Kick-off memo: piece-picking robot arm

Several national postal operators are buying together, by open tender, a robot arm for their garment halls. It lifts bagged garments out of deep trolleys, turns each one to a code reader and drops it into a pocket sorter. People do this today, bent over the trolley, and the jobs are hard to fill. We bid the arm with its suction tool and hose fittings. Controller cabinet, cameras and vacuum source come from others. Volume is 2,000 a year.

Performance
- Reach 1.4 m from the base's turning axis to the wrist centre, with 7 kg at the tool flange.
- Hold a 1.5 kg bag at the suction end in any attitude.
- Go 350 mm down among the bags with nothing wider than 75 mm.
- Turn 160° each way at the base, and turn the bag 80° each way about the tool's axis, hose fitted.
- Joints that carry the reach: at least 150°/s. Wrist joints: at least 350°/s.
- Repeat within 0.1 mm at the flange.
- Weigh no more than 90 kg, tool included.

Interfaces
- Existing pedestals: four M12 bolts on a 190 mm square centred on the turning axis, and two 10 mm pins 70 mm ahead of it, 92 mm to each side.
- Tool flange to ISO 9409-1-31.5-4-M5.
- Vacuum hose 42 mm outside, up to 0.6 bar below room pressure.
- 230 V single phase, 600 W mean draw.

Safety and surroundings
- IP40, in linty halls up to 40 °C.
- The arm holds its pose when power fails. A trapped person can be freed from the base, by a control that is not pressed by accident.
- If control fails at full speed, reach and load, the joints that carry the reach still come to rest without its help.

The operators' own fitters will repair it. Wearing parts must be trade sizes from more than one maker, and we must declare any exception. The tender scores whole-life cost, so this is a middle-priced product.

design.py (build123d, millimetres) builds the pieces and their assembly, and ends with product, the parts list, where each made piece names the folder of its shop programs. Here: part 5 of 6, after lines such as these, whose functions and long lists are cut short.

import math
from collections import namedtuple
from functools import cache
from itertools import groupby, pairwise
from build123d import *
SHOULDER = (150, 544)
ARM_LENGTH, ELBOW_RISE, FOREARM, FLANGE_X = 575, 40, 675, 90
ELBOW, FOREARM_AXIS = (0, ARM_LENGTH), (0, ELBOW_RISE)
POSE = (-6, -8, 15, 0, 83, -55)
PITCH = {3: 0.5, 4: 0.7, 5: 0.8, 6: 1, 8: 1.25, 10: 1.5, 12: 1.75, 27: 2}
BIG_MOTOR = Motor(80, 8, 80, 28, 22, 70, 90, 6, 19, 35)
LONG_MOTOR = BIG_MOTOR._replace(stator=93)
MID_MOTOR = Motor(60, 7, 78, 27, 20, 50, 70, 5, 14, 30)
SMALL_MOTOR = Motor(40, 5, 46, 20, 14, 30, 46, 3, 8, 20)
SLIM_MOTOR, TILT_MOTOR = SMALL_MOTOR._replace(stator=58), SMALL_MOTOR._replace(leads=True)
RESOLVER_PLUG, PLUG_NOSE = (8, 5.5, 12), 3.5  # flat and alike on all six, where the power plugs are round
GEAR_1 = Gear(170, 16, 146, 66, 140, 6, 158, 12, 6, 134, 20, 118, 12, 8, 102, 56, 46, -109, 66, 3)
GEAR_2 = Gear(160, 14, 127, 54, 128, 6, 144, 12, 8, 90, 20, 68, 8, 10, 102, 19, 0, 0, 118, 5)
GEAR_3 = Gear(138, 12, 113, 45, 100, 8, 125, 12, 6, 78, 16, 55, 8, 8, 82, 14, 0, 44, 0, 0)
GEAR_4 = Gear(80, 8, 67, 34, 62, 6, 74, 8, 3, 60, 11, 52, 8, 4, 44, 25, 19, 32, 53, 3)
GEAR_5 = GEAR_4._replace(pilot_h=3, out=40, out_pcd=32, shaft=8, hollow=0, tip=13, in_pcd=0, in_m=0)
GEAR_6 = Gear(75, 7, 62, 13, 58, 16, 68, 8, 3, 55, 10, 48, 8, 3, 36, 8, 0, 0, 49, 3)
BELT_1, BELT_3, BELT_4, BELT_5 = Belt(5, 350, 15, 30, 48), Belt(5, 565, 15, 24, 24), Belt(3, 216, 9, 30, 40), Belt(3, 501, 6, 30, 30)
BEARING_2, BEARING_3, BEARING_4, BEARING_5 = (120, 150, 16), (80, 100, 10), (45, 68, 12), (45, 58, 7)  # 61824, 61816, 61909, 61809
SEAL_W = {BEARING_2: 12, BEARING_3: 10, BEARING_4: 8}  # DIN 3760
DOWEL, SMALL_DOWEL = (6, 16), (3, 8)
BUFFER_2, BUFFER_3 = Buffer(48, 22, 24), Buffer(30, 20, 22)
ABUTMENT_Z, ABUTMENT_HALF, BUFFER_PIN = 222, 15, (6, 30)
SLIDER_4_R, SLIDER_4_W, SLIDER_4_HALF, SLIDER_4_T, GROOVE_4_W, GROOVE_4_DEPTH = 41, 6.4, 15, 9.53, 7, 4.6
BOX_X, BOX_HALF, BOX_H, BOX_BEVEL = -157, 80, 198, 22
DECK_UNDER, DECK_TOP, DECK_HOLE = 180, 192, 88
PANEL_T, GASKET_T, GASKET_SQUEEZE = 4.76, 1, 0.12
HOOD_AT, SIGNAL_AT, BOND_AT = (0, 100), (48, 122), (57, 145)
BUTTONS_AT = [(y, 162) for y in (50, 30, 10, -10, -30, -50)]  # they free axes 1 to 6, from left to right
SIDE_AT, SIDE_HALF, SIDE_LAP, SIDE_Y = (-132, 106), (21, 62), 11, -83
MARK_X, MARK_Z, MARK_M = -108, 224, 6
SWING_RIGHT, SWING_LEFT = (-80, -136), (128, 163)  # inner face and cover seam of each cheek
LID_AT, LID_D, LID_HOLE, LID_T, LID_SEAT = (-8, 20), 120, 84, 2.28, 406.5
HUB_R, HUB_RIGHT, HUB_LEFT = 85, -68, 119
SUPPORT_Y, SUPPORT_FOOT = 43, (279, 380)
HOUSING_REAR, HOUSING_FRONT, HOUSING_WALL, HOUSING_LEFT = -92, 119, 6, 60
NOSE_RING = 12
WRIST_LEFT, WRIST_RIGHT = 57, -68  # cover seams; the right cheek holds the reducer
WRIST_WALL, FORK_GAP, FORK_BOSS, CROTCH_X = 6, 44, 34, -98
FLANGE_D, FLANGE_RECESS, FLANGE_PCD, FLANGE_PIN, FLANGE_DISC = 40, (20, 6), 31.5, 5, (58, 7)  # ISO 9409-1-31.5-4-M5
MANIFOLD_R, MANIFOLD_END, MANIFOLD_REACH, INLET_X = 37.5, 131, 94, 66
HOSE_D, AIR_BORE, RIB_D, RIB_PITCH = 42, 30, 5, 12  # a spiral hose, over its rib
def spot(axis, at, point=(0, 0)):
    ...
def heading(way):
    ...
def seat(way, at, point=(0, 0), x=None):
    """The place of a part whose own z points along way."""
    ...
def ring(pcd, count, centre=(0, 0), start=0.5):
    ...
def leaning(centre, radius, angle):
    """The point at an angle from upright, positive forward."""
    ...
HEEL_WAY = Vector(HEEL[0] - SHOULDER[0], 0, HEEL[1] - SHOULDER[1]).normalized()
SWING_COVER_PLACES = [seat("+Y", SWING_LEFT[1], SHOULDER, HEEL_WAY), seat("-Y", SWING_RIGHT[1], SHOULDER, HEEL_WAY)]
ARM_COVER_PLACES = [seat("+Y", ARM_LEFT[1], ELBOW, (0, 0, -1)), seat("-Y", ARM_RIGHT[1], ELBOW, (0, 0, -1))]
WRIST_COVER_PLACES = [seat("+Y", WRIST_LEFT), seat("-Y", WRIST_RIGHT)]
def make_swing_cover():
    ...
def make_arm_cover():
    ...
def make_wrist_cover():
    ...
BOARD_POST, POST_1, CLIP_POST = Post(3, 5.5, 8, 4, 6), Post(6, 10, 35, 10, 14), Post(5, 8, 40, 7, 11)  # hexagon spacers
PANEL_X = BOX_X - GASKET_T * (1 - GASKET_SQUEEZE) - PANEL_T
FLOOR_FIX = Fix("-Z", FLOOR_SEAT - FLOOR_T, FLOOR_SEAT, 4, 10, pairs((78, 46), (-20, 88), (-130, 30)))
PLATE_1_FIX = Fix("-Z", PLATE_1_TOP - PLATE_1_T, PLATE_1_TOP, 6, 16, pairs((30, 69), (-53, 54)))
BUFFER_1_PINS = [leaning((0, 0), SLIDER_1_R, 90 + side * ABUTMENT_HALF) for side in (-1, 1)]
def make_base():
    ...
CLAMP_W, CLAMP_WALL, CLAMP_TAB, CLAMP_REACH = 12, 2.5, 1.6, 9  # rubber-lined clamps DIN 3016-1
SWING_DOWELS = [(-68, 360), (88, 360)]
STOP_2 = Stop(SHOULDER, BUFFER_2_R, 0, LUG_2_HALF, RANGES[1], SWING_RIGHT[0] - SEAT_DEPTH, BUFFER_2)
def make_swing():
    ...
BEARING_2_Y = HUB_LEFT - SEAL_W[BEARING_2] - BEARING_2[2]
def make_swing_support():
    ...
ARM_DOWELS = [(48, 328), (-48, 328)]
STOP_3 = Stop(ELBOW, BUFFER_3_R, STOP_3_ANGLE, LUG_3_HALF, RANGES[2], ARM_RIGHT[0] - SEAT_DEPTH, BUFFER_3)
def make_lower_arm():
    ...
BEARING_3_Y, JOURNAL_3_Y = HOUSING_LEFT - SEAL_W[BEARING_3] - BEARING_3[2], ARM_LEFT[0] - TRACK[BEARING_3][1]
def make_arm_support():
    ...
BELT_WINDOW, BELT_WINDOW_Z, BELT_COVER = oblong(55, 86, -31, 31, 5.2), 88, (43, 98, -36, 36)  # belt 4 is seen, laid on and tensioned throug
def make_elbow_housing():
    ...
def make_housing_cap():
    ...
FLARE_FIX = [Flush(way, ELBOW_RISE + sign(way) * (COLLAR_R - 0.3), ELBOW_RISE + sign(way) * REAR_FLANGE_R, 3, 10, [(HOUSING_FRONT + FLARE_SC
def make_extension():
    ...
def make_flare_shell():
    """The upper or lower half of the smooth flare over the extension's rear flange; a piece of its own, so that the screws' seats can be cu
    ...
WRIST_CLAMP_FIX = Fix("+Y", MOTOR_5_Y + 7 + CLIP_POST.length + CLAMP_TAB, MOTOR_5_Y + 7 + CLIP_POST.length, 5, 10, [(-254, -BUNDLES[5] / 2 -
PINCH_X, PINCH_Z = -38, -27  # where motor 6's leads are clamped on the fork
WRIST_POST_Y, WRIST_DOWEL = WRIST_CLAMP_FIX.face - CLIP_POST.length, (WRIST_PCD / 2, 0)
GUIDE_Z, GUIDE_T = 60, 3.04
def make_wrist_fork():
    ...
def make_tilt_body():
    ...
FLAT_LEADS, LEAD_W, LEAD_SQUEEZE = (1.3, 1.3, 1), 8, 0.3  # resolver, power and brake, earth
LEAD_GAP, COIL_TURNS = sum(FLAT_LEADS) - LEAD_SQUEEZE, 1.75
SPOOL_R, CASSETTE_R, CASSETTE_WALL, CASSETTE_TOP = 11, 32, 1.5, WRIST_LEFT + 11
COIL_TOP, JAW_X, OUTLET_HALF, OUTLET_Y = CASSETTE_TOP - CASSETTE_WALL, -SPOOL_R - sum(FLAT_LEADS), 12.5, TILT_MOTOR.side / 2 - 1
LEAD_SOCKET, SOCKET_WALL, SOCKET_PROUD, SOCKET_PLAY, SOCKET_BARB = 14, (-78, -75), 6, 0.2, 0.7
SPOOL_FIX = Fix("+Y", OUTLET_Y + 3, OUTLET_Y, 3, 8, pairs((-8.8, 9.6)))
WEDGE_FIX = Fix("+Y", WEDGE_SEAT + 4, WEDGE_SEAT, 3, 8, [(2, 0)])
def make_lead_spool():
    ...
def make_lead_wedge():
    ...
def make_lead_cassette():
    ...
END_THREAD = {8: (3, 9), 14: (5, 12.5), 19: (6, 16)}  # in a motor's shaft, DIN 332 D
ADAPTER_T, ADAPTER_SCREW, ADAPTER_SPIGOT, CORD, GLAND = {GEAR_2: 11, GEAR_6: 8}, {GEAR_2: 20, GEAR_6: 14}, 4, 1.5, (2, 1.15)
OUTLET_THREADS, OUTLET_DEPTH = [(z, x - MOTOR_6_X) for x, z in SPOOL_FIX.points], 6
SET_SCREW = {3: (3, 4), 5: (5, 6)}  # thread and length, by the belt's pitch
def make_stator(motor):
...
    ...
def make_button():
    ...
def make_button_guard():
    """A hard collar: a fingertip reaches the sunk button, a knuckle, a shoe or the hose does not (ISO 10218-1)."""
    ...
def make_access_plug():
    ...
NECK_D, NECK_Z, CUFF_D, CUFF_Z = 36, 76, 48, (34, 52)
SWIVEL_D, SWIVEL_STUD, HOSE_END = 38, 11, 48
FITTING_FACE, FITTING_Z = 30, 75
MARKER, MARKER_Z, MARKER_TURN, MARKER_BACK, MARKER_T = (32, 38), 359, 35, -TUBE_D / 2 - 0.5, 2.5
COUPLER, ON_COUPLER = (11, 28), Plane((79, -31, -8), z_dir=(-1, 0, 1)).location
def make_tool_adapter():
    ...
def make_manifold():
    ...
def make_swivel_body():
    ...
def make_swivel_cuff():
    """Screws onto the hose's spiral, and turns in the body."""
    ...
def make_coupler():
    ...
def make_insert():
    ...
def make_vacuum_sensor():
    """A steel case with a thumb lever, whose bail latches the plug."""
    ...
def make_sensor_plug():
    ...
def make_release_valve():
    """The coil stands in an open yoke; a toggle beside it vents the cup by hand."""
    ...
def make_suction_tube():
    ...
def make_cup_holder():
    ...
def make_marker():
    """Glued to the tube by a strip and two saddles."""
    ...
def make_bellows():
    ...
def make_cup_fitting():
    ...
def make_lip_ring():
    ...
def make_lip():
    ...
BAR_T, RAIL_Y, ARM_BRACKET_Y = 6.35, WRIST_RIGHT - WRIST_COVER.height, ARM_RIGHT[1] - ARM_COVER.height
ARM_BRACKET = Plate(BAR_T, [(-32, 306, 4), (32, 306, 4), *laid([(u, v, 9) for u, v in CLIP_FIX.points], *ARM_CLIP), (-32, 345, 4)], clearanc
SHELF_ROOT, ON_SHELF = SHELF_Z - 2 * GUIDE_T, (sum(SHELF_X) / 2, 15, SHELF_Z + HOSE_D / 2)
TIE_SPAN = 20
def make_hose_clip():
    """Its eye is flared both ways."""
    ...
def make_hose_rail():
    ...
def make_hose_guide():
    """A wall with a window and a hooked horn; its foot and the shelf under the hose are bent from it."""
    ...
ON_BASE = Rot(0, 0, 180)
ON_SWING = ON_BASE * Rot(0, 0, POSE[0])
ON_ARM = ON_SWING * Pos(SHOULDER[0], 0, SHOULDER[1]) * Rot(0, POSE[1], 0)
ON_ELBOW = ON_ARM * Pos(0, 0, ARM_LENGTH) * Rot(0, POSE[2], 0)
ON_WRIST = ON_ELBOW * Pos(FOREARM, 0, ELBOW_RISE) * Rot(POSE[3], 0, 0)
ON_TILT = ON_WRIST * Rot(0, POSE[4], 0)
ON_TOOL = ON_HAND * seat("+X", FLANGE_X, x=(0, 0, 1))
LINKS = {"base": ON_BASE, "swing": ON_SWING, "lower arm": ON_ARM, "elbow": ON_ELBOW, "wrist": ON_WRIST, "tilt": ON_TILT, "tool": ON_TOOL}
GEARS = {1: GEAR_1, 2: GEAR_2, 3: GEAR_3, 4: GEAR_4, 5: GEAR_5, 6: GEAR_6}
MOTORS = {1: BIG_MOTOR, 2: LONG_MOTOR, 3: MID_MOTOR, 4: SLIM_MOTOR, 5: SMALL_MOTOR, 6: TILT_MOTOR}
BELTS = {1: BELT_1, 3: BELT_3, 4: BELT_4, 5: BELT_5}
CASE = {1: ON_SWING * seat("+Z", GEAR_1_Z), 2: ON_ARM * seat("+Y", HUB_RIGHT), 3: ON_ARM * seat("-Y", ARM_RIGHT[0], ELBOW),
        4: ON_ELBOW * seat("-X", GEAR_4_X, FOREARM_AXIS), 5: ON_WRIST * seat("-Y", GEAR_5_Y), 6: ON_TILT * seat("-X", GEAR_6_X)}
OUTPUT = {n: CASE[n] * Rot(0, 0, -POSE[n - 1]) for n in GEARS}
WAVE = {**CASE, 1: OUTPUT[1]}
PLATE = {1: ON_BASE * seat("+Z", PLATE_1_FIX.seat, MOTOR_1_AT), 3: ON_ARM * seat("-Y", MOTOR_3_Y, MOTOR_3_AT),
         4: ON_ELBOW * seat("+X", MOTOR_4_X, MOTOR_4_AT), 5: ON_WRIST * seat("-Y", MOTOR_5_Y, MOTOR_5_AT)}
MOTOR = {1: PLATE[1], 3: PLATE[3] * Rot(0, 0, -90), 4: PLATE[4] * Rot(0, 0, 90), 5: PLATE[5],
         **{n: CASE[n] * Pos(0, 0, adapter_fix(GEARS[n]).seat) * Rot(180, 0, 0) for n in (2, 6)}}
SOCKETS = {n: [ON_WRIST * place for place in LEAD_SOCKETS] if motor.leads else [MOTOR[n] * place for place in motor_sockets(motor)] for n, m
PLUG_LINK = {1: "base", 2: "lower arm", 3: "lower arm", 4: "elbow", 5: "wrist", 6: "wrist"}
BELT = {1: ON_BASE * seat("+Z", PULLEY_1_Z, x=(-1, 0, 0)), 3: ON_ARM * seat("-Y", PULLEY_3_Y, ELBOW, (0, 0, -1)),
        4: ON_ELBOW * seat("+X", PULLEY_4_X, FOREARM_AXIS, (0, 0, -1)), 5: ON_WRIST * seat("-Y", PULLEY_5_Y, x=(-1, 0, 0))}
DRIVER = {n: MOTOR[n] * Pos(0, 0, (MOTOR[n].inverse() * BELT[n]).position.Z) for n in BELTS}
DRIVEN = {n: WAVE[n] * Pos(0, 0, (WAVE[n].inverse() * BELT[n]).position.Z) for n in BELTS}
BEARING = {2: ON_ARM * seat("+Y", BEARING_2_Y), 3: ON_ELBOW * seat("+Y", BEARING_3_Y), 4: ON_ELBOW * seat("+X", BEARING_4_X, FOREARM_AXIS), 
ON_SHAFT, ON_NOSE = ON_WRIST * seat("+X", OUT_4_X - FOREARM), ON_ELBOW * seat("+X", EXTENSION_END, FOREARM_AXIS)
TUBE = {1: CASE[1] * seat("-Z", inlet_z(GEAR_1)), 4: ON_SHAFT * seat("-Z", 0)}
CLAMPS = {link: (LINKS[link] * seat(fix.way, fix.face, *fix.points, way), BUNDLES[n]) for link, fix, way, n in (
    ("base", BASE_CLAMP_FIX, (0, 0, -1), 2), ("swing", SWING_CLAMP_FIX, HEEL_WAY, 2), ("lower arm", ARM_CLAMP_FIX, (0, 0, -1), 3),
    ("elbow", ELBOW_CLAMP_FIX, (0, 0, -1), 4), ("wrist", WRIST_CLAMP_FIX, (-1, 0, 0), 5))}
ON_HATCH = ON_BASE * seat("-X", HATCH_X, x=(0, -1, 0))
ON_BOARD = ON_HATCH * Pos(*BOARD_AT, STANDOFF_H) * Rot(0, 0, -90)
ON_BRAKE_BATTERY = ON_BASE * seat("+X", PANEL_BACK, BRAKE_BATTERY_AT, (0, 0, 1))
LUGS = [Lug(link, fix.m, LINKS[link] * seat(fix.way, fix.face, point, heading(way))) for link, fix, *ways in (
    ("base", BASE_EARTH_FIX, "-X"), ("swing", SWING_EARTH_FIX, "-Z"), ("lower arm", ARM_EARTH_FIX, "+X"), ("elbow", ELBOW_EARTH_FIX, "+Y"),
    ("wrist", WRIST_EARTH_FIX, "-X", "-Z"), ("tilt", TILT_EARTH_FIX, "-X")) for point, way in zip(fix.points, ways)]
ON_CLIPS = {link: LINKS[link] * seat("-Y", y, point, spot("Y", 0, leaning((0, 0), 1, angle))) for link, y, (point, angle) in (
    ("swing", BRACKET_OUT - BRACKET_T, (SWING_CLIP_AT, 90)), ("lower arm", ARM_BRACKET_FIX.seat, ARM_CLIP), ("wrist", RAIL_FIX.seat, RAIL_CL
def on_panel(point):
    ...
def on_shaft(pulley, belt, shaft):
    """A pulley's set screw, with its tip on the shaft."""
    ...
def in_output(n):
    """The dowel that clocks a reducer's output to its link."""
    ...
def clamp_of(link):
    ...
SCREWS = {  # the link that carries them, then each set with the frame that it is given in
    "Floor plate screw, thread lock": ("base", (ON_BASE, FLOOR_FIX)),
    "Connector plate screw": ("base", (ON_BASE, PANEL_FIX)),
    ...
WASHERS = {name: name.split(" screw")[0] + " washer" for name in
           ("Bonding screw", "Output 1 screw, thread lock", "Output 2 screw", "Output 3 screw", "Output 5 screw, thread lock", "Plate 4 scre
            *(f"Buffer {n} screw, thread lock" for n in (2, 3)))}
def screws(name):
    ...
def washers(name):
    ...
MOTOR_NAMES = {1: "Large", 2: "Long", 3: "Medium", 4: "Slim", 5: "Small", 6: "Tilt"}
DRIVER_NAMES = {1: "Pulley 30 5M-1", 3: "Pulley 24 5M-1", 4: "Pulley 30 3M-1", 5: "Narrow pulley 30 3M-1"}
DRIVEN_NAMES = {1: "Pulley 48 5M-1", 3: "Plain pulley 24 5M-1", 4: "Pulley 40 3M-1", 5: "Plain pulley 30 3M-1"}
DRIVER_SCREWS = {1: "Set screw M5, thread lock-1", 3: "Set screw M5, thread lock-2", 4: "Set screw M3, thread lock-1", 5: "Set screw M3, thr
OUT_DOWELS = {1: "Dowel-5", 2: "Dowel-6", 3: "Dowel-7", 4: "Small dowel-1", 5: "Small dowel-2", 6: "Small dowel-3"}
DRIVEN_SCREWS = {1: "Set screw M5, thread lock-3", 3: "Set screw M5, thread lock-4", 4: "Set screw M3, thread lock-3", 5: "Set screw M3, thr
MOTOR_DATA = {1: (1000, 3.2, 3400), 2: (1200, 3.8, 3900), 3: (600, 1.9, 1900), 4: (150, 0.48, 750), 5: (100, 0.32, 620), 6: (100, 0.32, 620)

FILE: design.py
GEAR_DATA = {1: (40, 50, (4200, 1800, 1200)), 2: (40, 120, (2800, 1000, 800)), 3: (32, 100, (1950, 620, 430)),
             4: (17, 50, (540, 220, 130)), 5: (17, 80, (410, 115, 70)), 6: (14, 50, (320, 195, 45))}  # size, ratio, grams of case, output and wave generator
TORQUES = {1: (178, 520), 2: (360, 800), 3: (150, 430), 4: (21, 44), 5: (18, 53), 6: (7, 23)}  # rated and peak: the lesser of motor and reducer
BEARING_DATA = {2: (61824, BEARING_2), 3: (61816, BEARING_3), 4: (61909, BEARING_4), 5: (61809, BEARING_5)}
CUP = "bellows suction cup 62 mm with bag lip, on a fitting M27 x 2 with thread sealant"
SWIVEL = "straight swivel cuff for 42 mm spiral hose, with seal, stud M27 x 2 with thread sealant"
SENSOR = "vacuum sensor 24 V in a steel case with latched plug, flange mounted with its seal"
PLUGS = {1: "Large plug-1", 2: "Large plug-2", 3: "Medium plug-1", 4: "Small plug-1", 5: "Small plug-2", 6: "Small plug-3"}
CLAMP_NAMES = {link: f"Cable clamp {d}-{1 + (link == 'swing')}" for link, (_, d) in CLAMPS.items()}
WHITE, GREY = "#d9d8d0 paint", "#c9c7bf plastic"


def copies(name, count, first=1):
    return [f"{name}-{k}" for k in range(first, first + count)]


def motor_part(n, part):
    return f"{MOTOR_NAMES[n]} motor {part}-1"


def motor_case(n):
    return [motor_part(n, part) for part in ("stator", "brake", "resolver")]


def motor_plugs(n):
    return [PLUGS[n], f"Resolver plug-{n}"]


def reducer(n, part):
    return f"Reducer {n} {part}-1"


def at(frame, *point):
    return list((frame * Pos(*point)).position)


def along(frame, way):
    return list(((frame * Pos(heading(way) if isinstance(way, str) else Vector(way))).position - frame.position).normalized())


def put(names, frame=None, way="+Z", travel=60):
    return {"put": [names] if isinstance(names, str) else names, **({"from": along(frame, way), "travel": travel} if frame else {})}


def screwed(name):
    steps, first = [], 1
    for frame, fix in SCREWS[name][1:]:
        steps += [put(copies(part, len(fix.points), first), frame, fix.way, fix.length + 25) for part in (WASHERS.get(name), name) if part]
        first += len(fix.points)
    return steps

def screwed_between_flanges(name):
    """In from the side of the tube, then along it."""
    (frame, fix), = SCREWS[name][1:]
    half = len(fix.points) // 2
    return [{"put": copies(name, half, 1 + k * half), "path": [list(Vector(along(frame, fix.way)) * (fix.length + 22)), list(Vector(along(frame, side)) * 80)]} for k, side in enumerate(("+Y", "-Y"))]


def by_rear_window(name, lift=0):
    """Into the elbow housing, right of the clamp's boss, left of the output screws, and raised until it is home."""
    moves = [("+Z", lift), ("-X", 26), ("+Y", 2), ("-X", 106), ("-Y", 4), ("-X", 100)]
    return {"put": [name], "path": [list(Vector(along(ON_ELBOW, way)) * length) for way, length in moves if length]}


def plugged(n):
    return put(motor_plugs(n), SOCKETS[n][0], travel=25)


def clamped(link, screw):
    return [put(CLAMP_NAMES[link], CLAMPS[link][0], travel=25), *screwed(f"{screw} clamp screw, thread lock")]


def group(name, *steps):
    return {"group": name, "steps": list(steps)}


def reducer_steps(n):
    return [put([reducer(n, part) for part in ("case", "output", "wave generator")]),
            put(DRIVEN_NAMES[n], WAVE[n], "+Z" if GEARS[n].tip > 0 else "-Z", 30), put(DRIVEN_SCREWS[n], WAVE[n], "+Y", 30)]


def motor_steps(n):
    mount, wheel = (f"Motor plate {n}-1", DRIVER_NAMES[n]) if n in BELTS else (f"Motor adapter {n}-1", reducer(n, "wave generator"))
    seal = [put(f"Motor O-ring {n}-1", MOTOR[n])] * (n not in BELTS)
    belt = [{"put": [f"Belt {n}-1"], "in_place": "opened"}] * (n in (1, 3, 5))
    lock = [put(DRIVER_SCREWS[n], DRIVER[n], "+Y")] if n in BELTS else screwed(f"Wave {n} screw, thread lock")
    return [put([*motor_case(n), motor_part(n, "rotor")]), *seal, put(mount, MOTOR[n]), *screwed(f"Motor {n} screw"), put(wheel, MOTOR[n]), *lock, *belt]


def direct_drive(n):
    """The dowel is pressed first, while an anvil still reaches the floor of the open flexspline."""
    gear_set = group(f"reducer {n}", put([reducer(n, "output"), reducer(n, "case")]), put(OUT_DOWELS[n], CASE[n], "-Z", 20))
    return group(f"drive {n}", *motor_steps(n), put(f"O-ring {n}-1", MOTOR[n]), gear_set, put(f"@reducer {n}", MOTOR[n]), *screwed(f"Adapter {n} screw"))


def bearing_in(n):
    return put([f"Bearing {n} outer ring-1", f"Bearing {n} inner ring-1"], BEARING[n])


def made(name, material, finish):
    return {name: {"folder": name.lower().replace(" ", "_"), "material": material, "finish": finish}}


def bought(name, what, finish, material, grams=None, **words):
    return {name: {"bought": what, "finish": finish, "material": material, **({"grams": round(grams)} if grams else {}), **words}}


def thread(m, start, end, male=False, pitch=None):
    return {"male": male, "d": m, "pitch": pitch or PITCH[m], "from": list(start), "to": list(end)}


def motor_pieces(n):
    size, motor, (watts, torque, grams) = MOTOR_NAMES[n], MOTORS[n], MOTOR_DATA[n]
    what = f"AC servo motor 200 V {watts} W {torque} N m, 3000 rpm rated and 6000 at most, with shaft seal, resolver and 24 V holding brake {torque} N m"
    what += ", with flat high-flex leads" * motor.leads
    m, depth = END_THREAD[motor.shaft]
    threads = {"rotor": [thread(m, (0, 0, motor.reach), (0, 0, motor.reach - depth))],
               "brake": [thread(SPOOL_FIX.m, (OUTLET_Y, *point), (OUTLET_Y - OUTLET_DEPTH, *point)) for point in OUTLET_THREADS if motor.leads]}
    return [bought(f"{size} motor {part}", what, finish, "steel", grams * share, threads=threads.get(part, [])) for part, finish, share in
            (("stator", "black paint", 0.52), ("rotor", "steel", 0.25), ("brake", "dark grey paint", 0.18), ("resolver", "black plastic", 0.05))]


def reducer_pieces(n):
    gear, (size, ratio, grams) = GEARS[n], GEAR_DATA[n]
    what = f"strain wave reducer size {size} ratio {ratio}:1 with crossed roller bearing, housed to order" + (", hollow shaft" if gear.hollow else ", input shaft" if gear.tip else "")
    return [bought(f"Reducer {n} case", what, "blackened steel", "steel", grams[0],
                   threads=[thread(gear.in_m, (*p, inlet_z(gear)), (*p, inlet_z(gear) - 3 * gear.in_m)) for p in ring(gear.in_pcd, 4, start=0) if gear.in_m]),
            bought(f"Reducer {n} output", what, "steel", "steel", grams[1],
                   threads=[thread(gear.out_m, (*p, -gear.length), (*p, gear.out_t - gear.length - 1)) for p in ring(gear.out_pcd, gear.out_n)]),
            bought(f"Reducer {n} wave generator", what, "steel", "steel", grams[2])]


def post_piece(name, post, finish, material):
    return bought(name, f"hexagon spacer M{post.m} x {post.length}, male and female", finish, material,
                  threads=[thread(post.m, (0, 0, 0), (0, 0, -post.stud), True), thread(post.m, (0, 0, post.length), (0, 0, post.length - post.depth))])


def pulley_piece(copy, belt, teeth, bore):
    flanges = ", with one flange" if belt is BELT_4 else ", flanged" * (copy in DRIVER_NAMES.values())
    return bought(copy[:-2], f"timing pulley HTD {belt.pitch}M {teeth} teeth for {belt.width} mm belt, bore {bore} with keyway{flanges}", "aluminium", "aluminium",
                  threads=[thread(SET_SCREW[belt.pitch][0], (0, pulley_r(belt, teeth), 0), (0, bore / 2, 0))])


# The harness's middle line: by the first motor that a stretch still serves, its knots (link, point, direction); a link alone stands for its clamp.
# The wrist's small plugs pass cable tube 4 and the shaft one after the other.
TRUNK = {2: ["base", ("base", (0, 0, 175), "+Z"), ("swing", (0, 0, 280), "+Z"), ("swing", (4, 56, 346), (0, 1, 0.25)), ("swing", (8, 114, 354), (0.1, 1, 0.15)),
             ("swing", (28, 157, 404), -HEEL_WAY), "swing", ("swing", (104, 162, 493), -HEEL_WAY)],
         3: [("lower arm", (0, 130, 10), (0.15, -1, 0.7)), ("lower arm", (0, 90, 36), (0, -1, 0.5)), ("lower arm", (0, 55, 55), (0, -0.9, 0.6)), ("lower arm", (0, 18, 115), (0, -0.15, 1)),
             ("lower arm", (0, 8, 220), "+Z"), ("lower arm", (0, 10, 280), (0, 0.1, 1)), ("lower arm", (0, 44, 320), (0, 1, 0.35)), ("lower arm", (0, 88, 376), (0, 0.1, 1)), "lower arm"],
         4: [("lower arm", (0, 96, 525), "+Z"), ("lower arm", (0, 62, 575), (0, -1, 0.2)), ("elbow", (-36, 23, 2), (-1, -0.1, -0.15)), ("elbow", (-78, 22.5, -12), "-X"), "elbow",
             ("elbow", (-78, 20, 44), (1, -0.2, 0))],
         5: [("elbow", (30, 0, ELBOW_RISE), "+X"), ("elbow", (140, 0, ELBOW_RISE), "+X"), "wrist", ("wrist", (-227, 19, 0), (0.4, 1, 0)), ("wrist", (-200, 42, 0), (1, 0.1, 0))],
         6: [("wrist", (-165, 52, -6), (1, 0.2, -0.25))]}
LAYS = {2: [(0.2, 0.6), (-3.6, -4), (-7.8, 1), (-3.3, 4.9), (7.7, -1.5), (2.3, -7.3), (6, -5.1), (7.1, 2.7), (2.9, 2.9), (2.5, 7.2), (3, -1.8)],
        3: [(2.4, 6), (-4, 0.3), (5.3, -2.8), (-1.7, -5.5), (2.5, -5.5), (5.6, 1.4), (1.5, 2.4), (-1.1, 5.7), (1.6, -1.7)],
        4: [(-5.2, -1), (-2.6, -3.3), (1.5, -4.2), (4.2, 0.9), (1.5, 4.2), (-2.6, 3.3), (0, 0)],
        5: [(-3.6, -1.9), (2.9, -0.9), (1.3, 3), (-2.7, 1.4), (-0.7, -3.2)], 6: [(-2.9, -1), (-0.8, 2), (0.8, -2)]}  # side by side: the earth lead, then power and resolver of each motor
POWER_D, RESOLVER_D, EARTH_D = {1: 9, 2: 9, 3: 8, 4: 4.5, 5: 4.5, 6: 4.5}, 4, 2.4
ORANGE, GREEN, EARTH = "#e07020 rubber", "#2e8b4a rubber", "#9acd32 rubber"
POLES = ((1.25, "red rubber"), (-1.25, "black rubber"))
BOARD_PLUGS, SUPPLY_PLUG, BATTERY_PLUG = [(x, y) for y in (-20, 0, 20) for x in (20.5, 28.5)], (-26, 26), (-26, -26)


def knot(link, point, way, frame=None):
    frame = frame or LINKS[link]
    return [link, at(frame, *point), along(frame, way)]


def on_board(plug, way, beside=0):
    return knot("base", (plug[0], plug[1] + beside, BOARD_T + 1), way, ON_BOARD)


def on_lug(k, beside, way):
    link, m, place = LUGS[k]
    return knot(link, (lug_end(m)[0], beside, lug_end(m)[1]), way, place)


def through_clamp(link):
    place, d = CLAMPS[link]
    return [knot(link, (x, *clamp_eye(d)), "-X", place) for x in (CLAMP_W / 2, -CLAMP_W / 2)]


def strand(place, last):
    """One cable's points along the trunk, laid without twist; place counts back from the end of each lay."""
    side, before, points = Vector(1, 0, 0), Vector(0, 0, 1), []
    for n in range(2, last + 1):
        u, v = LAYS[n][place]
        for link, point, way in (k for row in TRUNK[n] for k in (through_clamp(row) if isinstance(row, str) else [knot(*row)])):
            way = Vector(way)
            side, before = side - (before + way) * (side.dot(way) / (1 + before.dot(way))), way
            points.append([link, list(Vector(point) + side * u + way.cross(side) * v), list(way)])
    return points


def branch(n, k):
    """From the trunk to a motor's power plug (k = 0) or resolver plug, with slack to draw it."""
    s = 1 - 2 * k
    return {3: [("lower arm", (26 * s, 94, 441), (s, 0.3, 0)), ("lower arm", (50 * s, 101, 415), "-Z"), ("lower arm", (24 * s, 74, 350), (-0.5 * s, -1, -0.6))],
            5: [("wrist", (-170, 42, 5 * s), "+X"), ("wrist", (-148, 20, 5 * s), "-Y")]}.get(n, [])


def motor_cables(n):
    """Power and brake from the power socket, the resolver from the board."""
    motor, cables = MOTORS[n], []
    height = HOOD_AT[1] - 31 + sum(POWER_D[k] + 1.5 for k in range(1, n)) + POWER_D[n] / 2
    feed = [knot("base", (PANEL_X + 10, 10, height), (1, 0.7, 0)), knot("base", (-84, 54, height - 8), (1, 0.15, -0.25))]
    if n == 1:
        feed += [knot("base", (-10, 70, 46), "+X"), knot("base", (21, 40, 46), "-Y")]
    else:
        feed += [knot("base", (-36, 56, 44 + 6 * n), (1, 0, -0.2)), knot("base", (0, 22, 50 + 3 * n), (0, -1, 0.1))]
    reader = [on_board(BOARD_PLUGS[n - 1], "+Z"), knot("base", (42, -6 - 4 * n, 50), "-X")]  # with slack to lift the hatch off
    for k, (start, d, finish) in enumerate(zip((feed, reader), (POWER_D[n], RESOLVER_D), (ORANGE, GREEN))):
        plug = knot(PLUG_LINK[n], (0, 0, RESOLVER_PLUG[2] if k else plug_size(motor)[1]), "-Z", SOCKETS[n][k])
        cables.append({"d": d, "finish": finish, "through": [*start, *strand(2 * n - 14 + k, n), *(knot(*row) for row in branch(n, k)), plug]})
    return cables


def earth_leads():
    """From the swing's lug to the lower arm's, the elbow's and the wrist's, each with the harness through its joint."""
    points = strand(0, 6)
    swing, arm, elbow = len(strand(0, 2)) - 1, len(strand(0, 3)), len(strand(0, 4)) - 1
    runs = [[on_lug(1, -1.6, "+X"), knot("swing", (90, 158, 489), "+X"), *points[swing:arm], on_lug(2, 1.2, "-X")],
            [on_lug(2, -1.2, "+X"), *points[arm:elbow], on_lug(3, 1.2, "-X")],
            [on_lug(3, -1.2, "+X"), *points[elbow + 1:], on_lug(4, 0, "-X")]]
    return [{"d": EARTH_D, "finish": EARTH, "through": run} for run in runs]


def flat_leads():
    """From motor 6 and the tilt body's lug up the spool, round the coil and under the cassette's foot, to the sockets and the fork's lug."""
    leads, wrap, y, steps = [], 360 * COIL_TURNS - POSE[4], (WRIST_LEFT + COIL_TOP) / 2, 12
    for k, (t, finish) in enumerate(zip(FLAT_LEADS, (GREEN, ORANGE, EARTH))):
        layer = sum(FLAT_LEADS[:k]) + t / 2
        x, room = -SPOOL_R - layer, CASSETTE_R - SPOOL_R - sum(FLAT_LEADS)
        start = [knot("tilt", (x, OUTLET_Y, 0), "+Y")] if k < 2 else [on_lug(6, 0, "+X"), knot("tilt", (-26, 0, 19), "+Y"), knot("tilt", (-23, 20.5, 2), (1, 0, -0.8)), knot("tilt", (x, 28, 0), "+Y")]
        turns = [(wrap * step / steps - 90, room * math.sin(math.pi / 2 * step / steps) - x) for step in range(1, steps + 1)]
        coil = [knot("wrist", spot("Y", y, leaning((0, 0), r, angle + POSE[4])), spot("Y", 0, leaning((0, 0), 1, angle + POSE[4] + 90))) for angle, r in turns]
        foot = [knot("wrist", (PINCH_X + side * 5, WRIST_LEFT + layer * LEAD_GAP / sum(FLAT_LEADS), PINCH_Z), "-X") for side in (1, -1)]
        end = knot("wrist", (0, 0, -LEAD_SOCKET), "+Z", SOCKETS[6][1 - k]) if k < 2 else on_lug(5, 0, "-X")
        leads.append({"d": t, "finish": finish, "through": [*start, knot("tilt", (x, y - 6, -2), "+Y"), knot("tilt", (x, y, 4), (0.1, 0, 1)), *coil, *foot, end]})
    return leads


def in_clip(link):
    place = LINKS[link].inverse() * ON_CLIPS[link]
    return link, at(place, 0, 0, CLIP_RISE), along(place, "+X")


# The hose's middle line, and at each knot the side that the tool's cable lies on
HOSE, BESIDE_HOSE = zip(
    (("base", (-290, 110, 24), (-1, -0.1, 0)), (0, 0, 1)),
    (("base", (-445, 40, 70), (-0.5, -1, 0.6)), (0.85, -0.15, 0.5)),
    (("swing", (-398, -220, 300), (0.6, -0.25, 0.8)), (0.8, 0.2, -0.55)),
    (("swing", (-313, -234, 372), (1, 0.1, 0.4)), (0.35, 0, -0.95)),
    (("swing", (-150, -215, 393), (1, 0.1, 0.03)), (0, 0, -1)),
    (in_clip("swing"), (0, -0.2, -1.25)),
    (("lower arm", (10, -195, 70), (-0.1, 0, 1)), (1, 0, 0.1)),
    (("lower arm", (-60, -192, 208), (-0.6, 0, 0.8)), (0.8, 0, 0.6)),
    (("lower arm", (-116, -192, 340), (0.1, 0, 1)), (1, 0, -0.1)),
    (("lower arm", (-30, -195, 480), (0.55, 0, 1)), (0.9, 0, -0.5)),
    (("lower arm", (12, -196, 625), (0.25, 0, 1)), (0.5, -0.85, -0.1)),
    (in_clip("lower arm"), (0, -1.25, 0)),
    (("lower arm", (218, -304, 666), (0.13, -0.9, -1)), (-0.55, -0.65, 0.5)),  # the loop bows out beside the elbow, long enough for the forearm bent fully back
    (("lower arm", (200, -302, 522), (-0.3, 1, -0.95)), (-0.35, -0.7, -0.65)),
    (("wrist", (-438, -146, -48), (0.6, 0.65, 0.55)), (0.4, 0.35, -0.85)),
    (("wrist", (-400, -124, -30), (1, 0.28, 0.25)), (0.25, 0, -1)),
    (in_clip("wrist"), (0.55, -0.6, -0.95)),
    (("wrist", (-299, -80, 66), (0.35, 0.6, 0.75)), (0.85, -0.5, 0)),
    (("wrist", ON_SHELF, (1, 0.25, -0.03)), (0.25, -0.97, -0.1)),
    (("wrist", (-110, 18, 152), (1, 0, 0.25)), (0.25, 0, -0.97)),
    (("wrist", (-22, 20, 154), (1, 0.2, -0.35)), (-0.33, 0, -0.95)),
    (("wrist", (48, 43, 92), (0.55, 0.22, -0.8)), (-0.82, 0.3, -0.5)),
    (("wrist", (74, 57, 4), (0, 0.05, -1)), (-0.7, 0.7, 0)),
    (("tool", (INLET_X, 0, CUFF_Z[0]), "+Z"), None),
    (("tool", (INLET_X, 0, HOSE_END), "+Z"), None))
DRESS_D, DRESS_OFF, TIE_T, TIED = 6, HOSE_D / 2 + 4, 1.6, (1, 3, 4, 7, 8, 9, 12, 15, 17, 20, 21, 22)
RIB_PROUD, RIB_KNOTS = 2, 5


def hose_span(*rows):
    (_, a, leaves), (_, b, comes) = (knot(*row) for row in rows)
    lead = math.dist(a, b) / 3
    return Edge.make_bezier(a, Vector(a) + Vector(leaves) * lead, Vector(b) - Vector(comes) * lead, b)


def hose():
    """The hose's wall and its spiral rib."""
    wall, ribs = [], []
    for link, stretch in groupby(HOSE, lambda row: row[0]):
        rows, rib, side = list(stretch), [], Vector(1, 1, 1)
        wall.append(knot(*rows[0]))
        for span in map(hose_span, rows, rows[1:]):
            steps = round(span.length / RIB_PITCH) * RIB_KNOTS
            wall += [[link, list(span @ share), list(span % share)] for share in (0.5, 1)]
            for step in range(steps):
                way = span % (step / steps)
                side = (side - way * side.dot(way)).normalized()
                out = side.rotate(Axis((0, 0, 0), way), 360 * step / RIB_KNOTS) * (HOSE_D - RIB_D) / 2
                rib.append([link, list(span @ (step / steps) + out), list((way.cross(out) + way * RIB_PITCH / math.tau).normalized())])
        ribs += [{"d": RIB_D, "finish": "#f3ebdf plastic", "through": rib}] * (link != "tool")
    return [{"d": HOSE_D - 2 * RIB_PROUD, "finish": "#dcc9b6 plastic", "through": wall}, *ribs]


def dress_cable():
    """The sensor's and the valve's cable, tied along the hose with a slack bow round each eye."""
    points = []
    for (row, side), (ahead, next_side) in pairwise(zip(HOSE[:-1], BESIDE_HOSE)):
        link, point, way = row
        points.append(knot(link, Vector(point) + Vector(side) * DRESS_OFF, way))
        if link == ahead[0]:
            span = hose_span(row, ahead)
            out = Vector(along(LINKS[link], Vector(side) + next_side)).project_to_plane(Plane((0, 0, 0), z_dir=span % 0.5)).normalized()
            points.append([link, list(span @ 0.5 + out * DRESS_OFF * (Vector(side).length + Vector(next_side).length) / 2), None])
    for before, middle, after in zip(points, points[1:], points[2:]):
        if before[0] == after[0]:
            middle[2] = list((Vector(after[1]) - Vector(before[1])).normalized())
    return points


def cable_ties():
    """Round hose and cable, between the eyes; one goes through the slots of the guide's shelf."""
    r, under, slot = (HOSE_D + TIE_T) / 2, -HOSE_D / 2 - GUIDE_T, TIE_SPAN / 2
    loop = [(0, r, 1, 0), (r, 0, 0, -1), (slot, under + 3.5, -0.3, -1), (slot - 3, under - 1.2, -1, 0)]
    loop += [(-y, z, u, -v) for y, z, u, v in loop[::-1]]
    ties = [{"d": TIE_T, "finish": "black plastic", "through": [knot("wrist", Vector(ON_SHELF) + (0, y, z), (0, u, v)) for y, z, u, v in loop]}]
    for (link, point, way), side in ((HOSE[k], BESIDE_HOSE[k]) for k in TIED):
        out = Vector(side).project_to_plane(Plane((0, 0, 0), z_dir=way)) * DRESS_OFF
        frame = LINKS[link] * Plane(point, x_dir=out, z_dir=way).location
        radii = {angle: (HOSE_D + TIE_T) / 2 + (out.length + (DRESS_D - HOSE_D) / 2) * {60: 0.4, 90: 1, 120: 0.4}.get(angle, 0) for angle in range(-90, 271, 30)}
        ties.append({"d": TIE_T, "finish": "black plastic", "through": [knot(link, leaning((0, 0), r, angle), leaning((0, 0), 1, angle + 90), frame) for angle, r in radii.items()]})
    return ties


if __name__ == "__main__":
    swing_cover, arm_cover, wrist_cover = make_swing_cover(), make_arm_cover(), make_wrist_cover()
    dowel = make_dowel(*DOWEL)
    assembly = Compound(children=[
        ON_BASE * make_base(),  # Base-1
        ON_SWING * make_swing(),  # Swing-1
        ON_SWING * make_swing_support(),  # Swing support-1
        *[ON_SWING * place * swing_cover for place in SWING_COVER_PLACES],  # Swing cover
        ON_ARM * make_lower_arm(),  # Lower arm-1
        ON_ARM * make_arm_support(),  # Arm support-1
        *[ON_ARM * place * arm_cover for place in ARM_COVER_PLACES],  # Arm cover
        ON_ELBOW * make_elbow_housing(),  # Elbow housing-1
        ON_ELBOW * make_housing_cap(),  # Housing cap-1
        ON_ELBOW * make_extension(),  # Extension-1
        *[ON_ELBOW * seat(fix.way, ELBOW_RISE, (HOUSING_FRONT, 0)) * make_flare_shell() for fix in FLARE_FIX],  # Flare shell
        ON_NOSE * make_nose_ring(),  # Nose ring-1
        ON_SHAFT * make_forearm_shaft(),  # Forearm shaft-1
        ON_WRIST * make_wrist_fork(),  # Wrist fork-1
        *[ON_WRIST * place * wrist_cover for place in WRIST_COVER_PLACES],  # Wrist cover
        ON_WRIST * seat("+Y", 0) * make_wrist_journal(),  # Wrist journal-1
        ON_WRIST * seat("+X", CROTCH_X) * make_access_plug(),  # Blind grommet-1
        ON_SWING * Pos(0, 0, LID_SEAT) * make_swing_lid(),  # Swing lid-1
        ON_TILT * make_tilt_body(),  # Tilt body-1
        ON_TOOL * make_tool_flange(),  # Tool flange-1
        MOTOR[1] * make_stator(BIG_MOTOR),  # Large motor stator-1
        MOTOR[1] * make_rotor(BIG_MOTOR),  # Large motor rotor-1
        MOTOR[1] * make_brake(BIG_MOTOR),  # Large motor brake-1
        MOTOR[1] * make_resolver(BIG_MOTOR),  # Large motor resolver-1
        MOTOR[2] * make_stator(LONG_MOTOR),  # Long motor stator-1
        MOTOR[2] * make_rotor(LONG_MOTOR),  # Long motor rotor-1
        MOTOR[2] * make_brake(LONG_MOTOR),  # Long motor brake-1
        MOTOR[2] * make_resolver(LONG_MOTOR),  # Long motor resolver-1
        MOTOR[3] * make_stator(MID_MOTOR),  # Medium motor stator-1
        MOTOR[3] * make_rotor(MID_MOTOR),  # Medium motor rotor-1
        MOTOR[3] * make_brake(MID_MOTOR),  # Medium motor brake-1
        MOTOR[3] * make_resolver(MID_MOTOR),  # Medium motor resolver-1
        MOTOR[4] * make_stator(SLIM_MOTOR),  # Slim motor stator-1
        MOTOR[4] * make_rotor(SLIM_MOTOR),  # Slim motor rotor-1
        MOTOR[4] * make_brake(SLIM_MOTOR),  # Slim motor brake-1
        MOTOR[4] * make_resolver(SLIM_MOTOR),  # Slim motor resolver-1
        MOTOR[5] * make_stator(SMALL_MOTOR),  # Small motor stator-1
        MOTOR[5] * make_rotor(SMALL_MOTOR),  # Small motor rotor-1
        MOTOR[5] * make_brake(SMALL_MOTOR),  # Small motor brake-1
        MOTOR[5] * make_resolver(SMALL_MOTOR),  # Small motor resolver-1
        MOTOR[6] * make_stator(TILT_MOTOR),  # Tilt motor stator-1
        MOTOR[6] * make_rotor(TILT_MOTOR),  # Tilt motor rotor-1
        MOTOR[6] * make_brake(TILT_MOTOR),  # Tilt motor brake-1
        MOTOR[6] * make_resolver(TILT_MOTOR),  # Tilt motor resolver-1
        *[SOCKETS[n][0] * make_motor_plug(BIG_MOTOR) for n in (1, 2)],  # Large plug
        SOCKETS[3][0] * make_motor_plug(MID_MOTOR),  # Medium plug-1
        *[SOCKETS[n][0] * make_motor_plug(SMALL_MOTOR) for n in (4, 5, 6)],  # Small plug
        *[SOCKETS[n][1] * make_resolver_plug() for n in MOTORS],  # Resolver plug
        SOCKETS[6][0] * make_small_socket(),  # Small socket-1
        SOCKETS[6][1] * make_resolver_socket(),  # Resolver socket-1
        ON_TILT * make_lead_spool(),  # Lead spool-1
        ON_TILT * make_lead_wedge(),  # Lead wedge-1
        ON_WRIST * make_lead_cassette(),  # Lead cassette-1
        CASE[1] * make_gear_case(GEAR_1),  # Reducer 1 case-1
        OUTPUT[1] * make_gear_output(GEAR_1),  # Reducer 1 output-1
        WAVE[1] * make_wave_generator(GEAR_1),  # Reducer 1 wave generator-1
        CASE[2] * make_gear_case(GEAR_2),  # Reducer 2 case-1
        OUTPUT[2] * make_gear_output(GEAR_2),  # Reducer 2 output-1
        WAVE[2] * make_wave_generator(GEAR_2, LONG_MOTOR),  # Reducer 2 wave generator-1
        CASE[3] * make_gear_case(GEAR_3),  # Reducer 3 case-1
        OUTPUT[3] * make_gear_output(GEAR_3),  # Reducer 3 output-1
        WAVE[3] * make_wave_generator(GEAR_3),  # Reducer 3 wave generator-1
        CASE[4] * make_gear_case(GEAR_4),  # Reducer 4 case-1
        OUTPUT[4] * make_gear_output(GEAR_4),  # Reducer 4 output-1
        WAVE[4] * make_wave_generator(GEAR_4),  # Reducer 4 wave generator-1
        CASE[5] * make_gear_case(GEAR_5),  # Reducer 5 case-1
        OUTPUT[5] * make_gear_output(GEAR_5),  # Reducer 5 output-1
        WAVE[5] * make_wave_generator(GEAR_5),  # Reducer 5 wave generator-1
        CASE[6] * make_gear_case(GEAR_6),  # Reducer 6 case-1
        OUTPUT[6] * make_gear_output(GEAR_6),  # Reducer 6 output-1
        WAVE[6] * make_wave_generator(GEAR_6, TILT_MOTOR),  # Reducer 6 wave generator-1
        CASE[2] * make_motor_adapter(GEAR_2, LONG_MOTOR),  # Motor adapter 2-1
        CASE[6] * make_motor_adapter(GEAR_6, TILT_MOTOR),  # Motor adapter 6-1
        CASE[2] * Pos(0, 0, GEAR_2.pilot_h - 2.15) * make_o_ring(spigot_d(GEAR_2)),  # O-ring 2-1
        CASE[6] * Pos(0, 0, GEAR_6.pilot_h - 2.15) * make_o_ring(spigot_d(GEAR_6)),  # O-ring 6-1
        MOTOR[2] * Pos(0, 0, GLAND[1] / 2) * make_o_ring(LONG_MOTOR.pilot),  # Motor O-ring 2-1
        MOTOR[6] * Pos(0, 0, GLAND[1] / 2) * make_o_ring(TILT_MOTOR.pilot),  # Motor O-ring 6-1
        PLATE[1] * make_plate(MOTOR_PLATE_1),  # Motor plate 1-1
        PLATE[3] * make_plate(MOTOR_PLATE_3),  # Motor plate 3-1
        PLATE[4] * make_plate(MOTOR_PLATE_4),  # Motor plate 4-1

        PLATE[5] * make_plate(MOTOR_PLATE_5),  # Motor plate 5-1
        *[ON_BASE * seat("-Z", DECK_UNDER, point) * make_post(POST_1) for point in PLATE_1_FIX.points],  # Large spacer
        ON_ELBOW * make_motor_bracket(),  # Motor bracket 4-1
        ON_ELBOW * Pos(0, 0, BELT_WINDOW_Z) * make_plate(BELT_COVER_PLATE),  # Belt cover-1
        ON_WRIST * seat("+Y", WRIST_POST_Y, *WRIST_CLAMP_FIX.points) * make_post(CLIP_POST),  # Clamp spacer-1
        TUBE[1] * make_cable_tube(TUBE_1),  # Cable tube 1-1
        TUBE[4] * make_cable_tube(TUBE_4),  # Cable tube 4-1
        DRIVER[1] * make_pulley(BELT_1, BELT_1.driver, BIG_MOTOR.shaft),  # Pulley 30 5M-1
        DRIVEN[1] * make_pulley(BELT_1, BELT_1.driven, GEAR_1.shaft, ()),  # Pulley 48 5M-1
        DRIVER[3] * make_pulley(BELT_3, BELT_3.driver, MID_MOTOR.shaft),  # Pulley 24 5M-1
        DRIVEN[3] * make_pulley(BELT_3, BELT_3.driven, GEAR_3.shaft, ()),  # Plain pulley 24 5M-1
        DRIVER[4] * make_pulley(BELT_4, BELT_4.driver, SLIM_MOTOR.shaft, (-1,)),  # Pulley 30 3M-1
        DRIVEN[4] * make_pulley(BELT_4, BELT_4.driven, GEAR_4.shaft, (-1,)),  # Pulley 40 3M-1
        DRIVER[5] * make_pulley(BELT_5, BELT_5.driver, SMALL_MOTOR.shaft),  # Narrow pulley 30 3M-1
        DRIVEN[5] * make_pulley(BELT_5, BELT_5.driven, GEAR_5.shaft, ()),  # Plain pulley 30 3M-1
        BELT[1] * make_belt(BELT_1),  # Belt 1-1
        BELT[3] * make_belt(BELT_3),  # Belt 3-1
        BELT[4] * make_belt(BELT_4),  # Belt 4-1
        BELT[5] * make_belt(BELT_5),  # Belt 5-1
        *[on_shaft(DRIVER[n], BELTS[n], MOTORS[n].shaft) for n in (1, 3)],  # Set screw M5, thread lock
        *[on_shaft(DRIVEN[n], BELTS[n], GEARS[n].shaft) for n in (1, 3)],  # Set screw M5, thread lock
        *[on_shaft(DRIVER[n], BELTS[n], MOTORS[n].shaft) for n in (4, 5)],  # Set screw M3, thread lock
        *[on_shaft(DRIVEN[n], BELTS[n], GEARS[n].shaft) for n in (4, 5)],  # Set screw M3, thread lock
        BEARING[2] * make_race(BEARING_2, True),  # Bearing 2 outer ring-1
        BEARING[2] * make_race(BEARING_2, False),  # Bearing 2 inner ring-1
        BEARING[3] * make_race(BEARING_3, True),  # Bearing 3 outer ring-1
        BEARING[3] * make_race(BEARING_3, False),  # Bearing 3 inner ring-1
        BEARING[4] * make_race(BEARING_4, True),  # Bearing 4 outer ring-1
        BEARING[4] * make_race(BEARING_4, False),  # Bearing 4 inner ring-1
        BEARING[5] * make_race(BEARING_5, True),  # Bearing 5 outer ring-1
        BEARING[5] * make_race(BEARING_5, False),  # Bearing 5 inner ring-1
        ON_ARM * seat("+Y", HUB_LEFT - SEAL_W[BEARING_2]) * make_seal(BEARING_2),  # Shaft seal 2-1
        ON_ELBOW * seat("+Y", HOUSING_LEFT - SEAL_W[BEARING_3]) * make_seal(BEARING_3),  # Shaft seal 3-1
        ON_NOSE * Pos(0, 0, SEAL_4_Z) * make_seal(BEARING_4),  # Shaft seal 4-1
        ON_SWING * seat("+Y", BEARING_2_Y, SHOULDER) * make_track(BEARING_2),  # Track ring 2-1
        ON_ARM * seat("+Y", JOURNAL_3_Y, ELBOW) * make_track(BEARING_3),  # Track ring 3-1
        ON_SWING * make_stop_dog(),  # Stop dog-1
        ON_BASE * seat("+Z", DECK_TOP, x=(-1, 0, 0)) * make_stop_slider_1(),  # Stop slider 1-1
        ON_NOSE * Pos(0, 0, NOSE_RING - GROOVE_4_DEPTH) * make_stop_slider_4(),  # Stop slider 4-1
        *[ON_BASE * seat(way, (DECK_TOP + ABUTMENT_Z) / 2) * make_base_buffer() for way in ("+Z", "-Z")],  # Base buffer
        *[ON_BASE * Pos(*point, DECK_TOP - 8.5) * make_dowel(*BUFFER_PIN) for point in BUFFER_1_PINS],  # Buffer pin
        *[ON_SWING * place * make_buffer(BUFFER_2) for place in STOP_2.places()],  # Stop buffer
        *[ON_ARM * place * make_buffer(BUFFER_3) for place in STOP_3.places()],  # Small stop buffer
        *[ON_SWING * seat("+Y", SWING_LEFT[0] - 9.5, point) * dowel for point in SWING_DOWELS],  # Dowel
        *[ON_ARM * seat("+Y", SUPPORT_Y - 9.5, point) * dowel for point in ARM_DOWELS],  # Dowel
        *[in_output(n) for n in (1, 2, 3)],  # Dowel
        *[in_output(n) for n in (4, 5, 6)],  # Small dowel
        ON_SHAFT * Pos(*WRIST_DOWEL, SHAFT_LENGTH - SMALL_DOWEL[1] / 2) * make_dowel(*SMALL_DOWEL),  # Small dowel-4
        *[clamp_of(link) for link in ("base", "swing")],  # Cable clamp 20
        clamp_of("lower arm"),  # Cable clamp 16-1
        clamp_of("elbow"),  # Cable clamp 13-1
        clamp_of("wrist"),  # Cable clamp 11-1
        ON_BASE * make_harness_hanger(),  # Harness hanger-1
        ON_SWING * seat("+Y", 0, SHOULDER) * make_cable_liner(),  # Cable liner-1
        ON_BASE * seat("-Y", SIDE_Y) * make_plate(SIDE_PLATE),  # Side cover-1
        ON_BASE * Pos(0, 0, FLOOR_FIX.seat) * make_plate(FLOOR_PLATE),  # Floor plate-1
        *[lug.place * make_earth_lug(lug.m) for lug in LUGS[:2]],  # Earth lug
        *[lug.place * make_earth_lug(lug.m) for lug in LUGS[2:]],  # Small earth lug
        ON_HATCH * Pos(0, 0, -PANEL_T) * make_plate(BOARD_HATCH),  # Board hatch-1
        *[ON_HATCH * Pos(*point) * make_post(BOARD_POST) for point in STANDOFFS],  # Standoff
        ON_BOARD * make_board(),  # Measurement board-1
        ON_HATCH * Pos(*BATTERY_AT) * make_battery(BATTERY),  # Backup battery-1
        ON_HATCH * Pos(*BATTERY_AT) * make_battery_strap(BATTERY),  # Battery strap-1
        ON_BRAKE_BATTERY * make_battery(BRAKE_BATTERY),  # Brake battery-1
        ON_BRAKE_BATTERY * make_battery_strap(BRAKE_BATTERY),  # Brake battery strap-1
        ON_BASE * seat("+X", BOX_X - GASKET_T) * make_plate(PANEL_GASKET),  # Connector gasket-1
        ON_BASE * seat("+X", PANEL_X) * make_plate(CONNECTOR_PLATE),  # Connector plate-1
        on_panel(HOOD_AT) * make_power_socket(),  # Power socket-1
        on_panel(HOOD_AT) * make_power_plug(),  # Power plug-1
        on_panel(SIGNAL_AT) * make_signal_socket(),  # Signal socket-1
        on_panel(SIGNAL_AT) * make_signal_plug(),  # Signal plug-1
        ON_BASE * seat("-X", MARK_X, (0, MARK_Z)) * make_seat_cap(),  # Calibration cap-1
        *[on_panel(point) * make_button() for point in BUTTONS_AT],  # Brake release button
        *[on_panel(point) * make_button_guard() for point in BUTTONS_AT],  # Button guard
        ON_TOOL * Pos(FLANGE_PCD / 2, 0, -PIN_DEPTH) * make_dowel(FLANGE_PIN, 2 * PIN_DEPTH),  # Tool pin-1
        ON_TOOL * make_tool_adapter(),  # Tool adapter-1
        ON_TOOL * make_manifold(),  # Manifold-1
        ON_TOOL * Pos(INLET_X, 0) * make_swivel_body(),  # Swivel body-1
        ON_TOOL * Pos(INLET_X, 0) * make_swivel_cuff(),  # Swivel cuff-1
        ON_TOOL * ON_COUPLER * make_coupler(),  # Cable coupler-1
        ON_TILT * seat(WEDGE_FIX.way, WEDGE_FIX.face, *WEDGE_FIX.points) * make_insert(),  # Insert-1
        ON_TOOL * seat("-Y", -FITTING_FACE, (0, FITTING_Z), (0, 0, 1)) * make_vacuum_sensor(),  # Vacuum sensor-1
        ON_TOOL * seat("-Y", -FITTING_FACE, (0, FITTING_Z), (0, 0, 1)) * make_sensor_plug(),  # Sensor plug-1
        ON_TOOL * seat("-X", -FITTING_FACE, (0, FITTING_Z), (0, 0, 1)) * make_release_valve(),  # Release valve-1
        ON_TOOL * make_suction_tube(),  # Suction tube-1
        ON_TOOL * Rot(0, 0, MARKER_TURN) * Pos(0, 0, MARKER_Z) * make_marker(),  # Marker plate-1
        ON_TOOL * make_cup_holder(),  # Cup holder-1
        ON_TOOL * make_cup_fitting(),  # Cup fitting-1
        ON_TOOL * make_bellows(),  # Suction cup bellows-1
        ON_TOOL * make_lip_ring(),  # Lip ring-1
        ON_TOOL * make_lip(),  # Bag lip-1
        ON_SWING * make_swing_bracket(),  # Swing bracket-1
        *[place * make_hose_clip() for place in ON_CLIPS.values()],  # Hose clip
        ON_ARM * seat("-Y", ARM_BRACKET_Y) * make_plate(ARM_BRACKET),  # Arm bracket-1
        ON_WRIST * seat("-Y", RAIL_Y) * make_hose_rail(),  # Hose rail-1
        ON_WRIST * make_hose_guide(),  # Hose guide-1
        *screws("Floor plate screw, thread lock"),  # Floor plate screw, thread lock
        *screws("Connector plate screw"),  # Connector plate screw
        *screws("Power socket screw"),  # Power socket screw
        *screws("Signal socket screw"),  # Signal socket screw
        *screws("Hatch screw"),  # Hatch screw
        *screws("Calibration screw"),  # Calibration screw
        *screws("Base earth screw"),  # Base earth screw
        *screws("Swing earth screw"),  # Swing earth screw
        *screws("Arm earth screw"),  # Arm earth screw
        *screws("Elbow earth screw"),  # Elbow earth screw
        *screws("Wrist earth screw"),  # Wrist earth screw
        *screws("Tilt earth screw"),  # Tilt earth screw
        *screws("Board screw, thread lock"),  # Board screw, thread lock
        *screws("Battery strap screw, thread lock"),  # Battery strap screw, thread lock
        *screws("Brake battery screw, thread lock"),  # Brake battery screw, thread lock
        *screws("Output 1 screw, thread lock"),  # Output 1 screw, thread lock
        *screws("Motor 1 screw"),  # Motor 1 screw
        *screws("Plate 1 screw"),  # Plate 1 screw
        *screws("Tube 1 screw, thread lock"),  # Tube 1 screw, thread lock
        *screws("Case 1 screw"),  # Case 1 screw
        *screws("Output 2 screw"),  # Output 2 screw
        *screws("Buffer 2 screw, thread lock"),  # Buffer 2 screw, thread lock
        *screws("Swing support screw"),  # Swing support screw
        *screws("Swing clamp screw, thread lock"),  # Swing clamp screw, thread lock
        *screws("Swing cover screw"),  # Swing cover screw
        *screws("Swing bracket screw, thread lock"),  # Swing bracket screw, thread lock
        *screws("Hose clip screw, thread lock"),  # Hose clip screw, thread lock
        *screws("Case 2 screw"),  # Case 2 screw
        *screws("Adapter 2 screw"),  # Adapter 2 screw
        *screws("Motor 2 screw"),  # Motor 2 screw
        *screws("Case 3 screw"),  # Case 3 screw
        *screws("Motor 3 screw"),  # Motor 3 screw
        *screws("Plate 3 screw"),  # Plate 3 screw
        *screws("Buffer 3 screw, thread lock"),  # Buffer 3 screw, thread lock
        *screws("Arm support screw"),  # Arm support screw
        *screws("Support foot screw"),  # Support foot screw
        *screws("Arm clamp screw, thread lock"),  # Arm clamp screw, thread lock
        *screws("Arm cover screw"),  # Arm cover screw
        *screws("Output 3 screw"),  # Output 3 screw
        *screws("Case 4 screw"),  # Case 4 screw
        *screws("Motor 4 screw"),  # Motor 4 screw
        *screws("Plate 4 screw"),  # Plate 4 screw
        *screws("Bracket 4 screw, thread lock"),  # Bracket 4 screw, thread lock
        *screws("Jack screw, thread lock"),  # Jack screw, thread lock
        *screws("Belt cover screw"),  # Belt cover screw
        *screws("Housing cap screw"),  # Housing cap screw
        *screws("Extension screw"),  # Extension screw
        *screws("Nose ring screw"),  # Nose ring screw
        *screws("Hose rail screw, thread lock"),  # Hose rail screw, thread lock
        *screws("Rail clip screw, thread lock"),  # Rail clip screw, thread lock
        *screws("Arm bracket screw, thread lock"),  # Arm bracket screw, thread lock
        *screws("Arm clip screw, thread lock"),  # Arm clip screw, thread lock
        *screws("Swing lid screw"),  # Swing lid screw
        *screws("Flare screw, nylon patch"),  # Flare screw, nylon patch
        *screws("Lance screw, thread lock"),  # Lance screw, thread lock
        *screws("Output 4 screw"),  # Output 4 screw
        *screws("Wrist fork screw"),  # Wrist fork screw
        *screws("Case 5 screw"),  # Case 5 screw
        *screws("Journal screw"),  # Journal screw
        *screws("Motor 5 screw"),  # Motor 5 screw
        *screws("Plate 5 screw, thread lock"),  # Plate 5 screw, thread lock
        *screws("Wrist cover screw"),  # Wrist cover screw
        *screws("Hose guide screw, nylon patch"),  # Hose guide screw, nylon patch
        *screws("Output 5 screw, thread lock"),  # Output 5 screw, thread lock
        *screws("Case 6 screw"),  # Case 6 screw
        *screws("Adapter 6 screw"),  # Adapter 6 screw
        *screws("Motor 6 screw"),  # Motor 6 screw
        *screws("Spool screw, nylon patch"),  # Spool screw, nylon patch
        *screws("Cassette screw, nylon patch"),  # Cassette screw, nylon patch
        *screws("Output 6 screw"),  # Output 6 screw
        *screws("Tool screw"),  # Tool screw
        *screws("Manifold screw, thread lock"),  # Manifold screw, thread lock
        *screws("Fitting screw"),  # Fitting screw
        *screws("Side cover screw"),  # Side cover screw
        *screws("Bonding screw"),  # Bonding screw
        *screws("Stop dog screw"),  # Stop dog screw
        *screws("Hanger screw, thread lock"),  # Hanger screw, thread lock
        *screws("Base clamp screw, thread lock"),  # Base clamp screw, thread lock
        *screws("Elbow clamp screw, thread lock"),  # Elbow clamp screw, thread lock
        *screws("Wrist clamp screw, thread lock"),  # Wrist clamp screw, thread lock
        *screws("Wave 2 screw, thread lock"),  # Wave 2 screw, thread lock
        *screws("Wave 6 screw, thread lock"),  # Wave 6 screw, thread lock
        *washers("Bonding screw"),  # Bonding washer
        *washers("Output 1 screw, thread lock"),  # Output 1 washer
        *washers("Output 2 screw"),  # Output 2 washer
        *washers("Output 3 screw"),  # Output 3 washer
        *washers("Output 5 screw, thread lock"),  # Output 5 washer
        *washers("Plate 4 screw"),  # Plate 4 washer
        *washers("Buffer 2 screw, thread lock"),  # Buffer 2 washer
        *washers("Buffer 3 screw, thread lock"),  # Buffer 3 washer
    ])
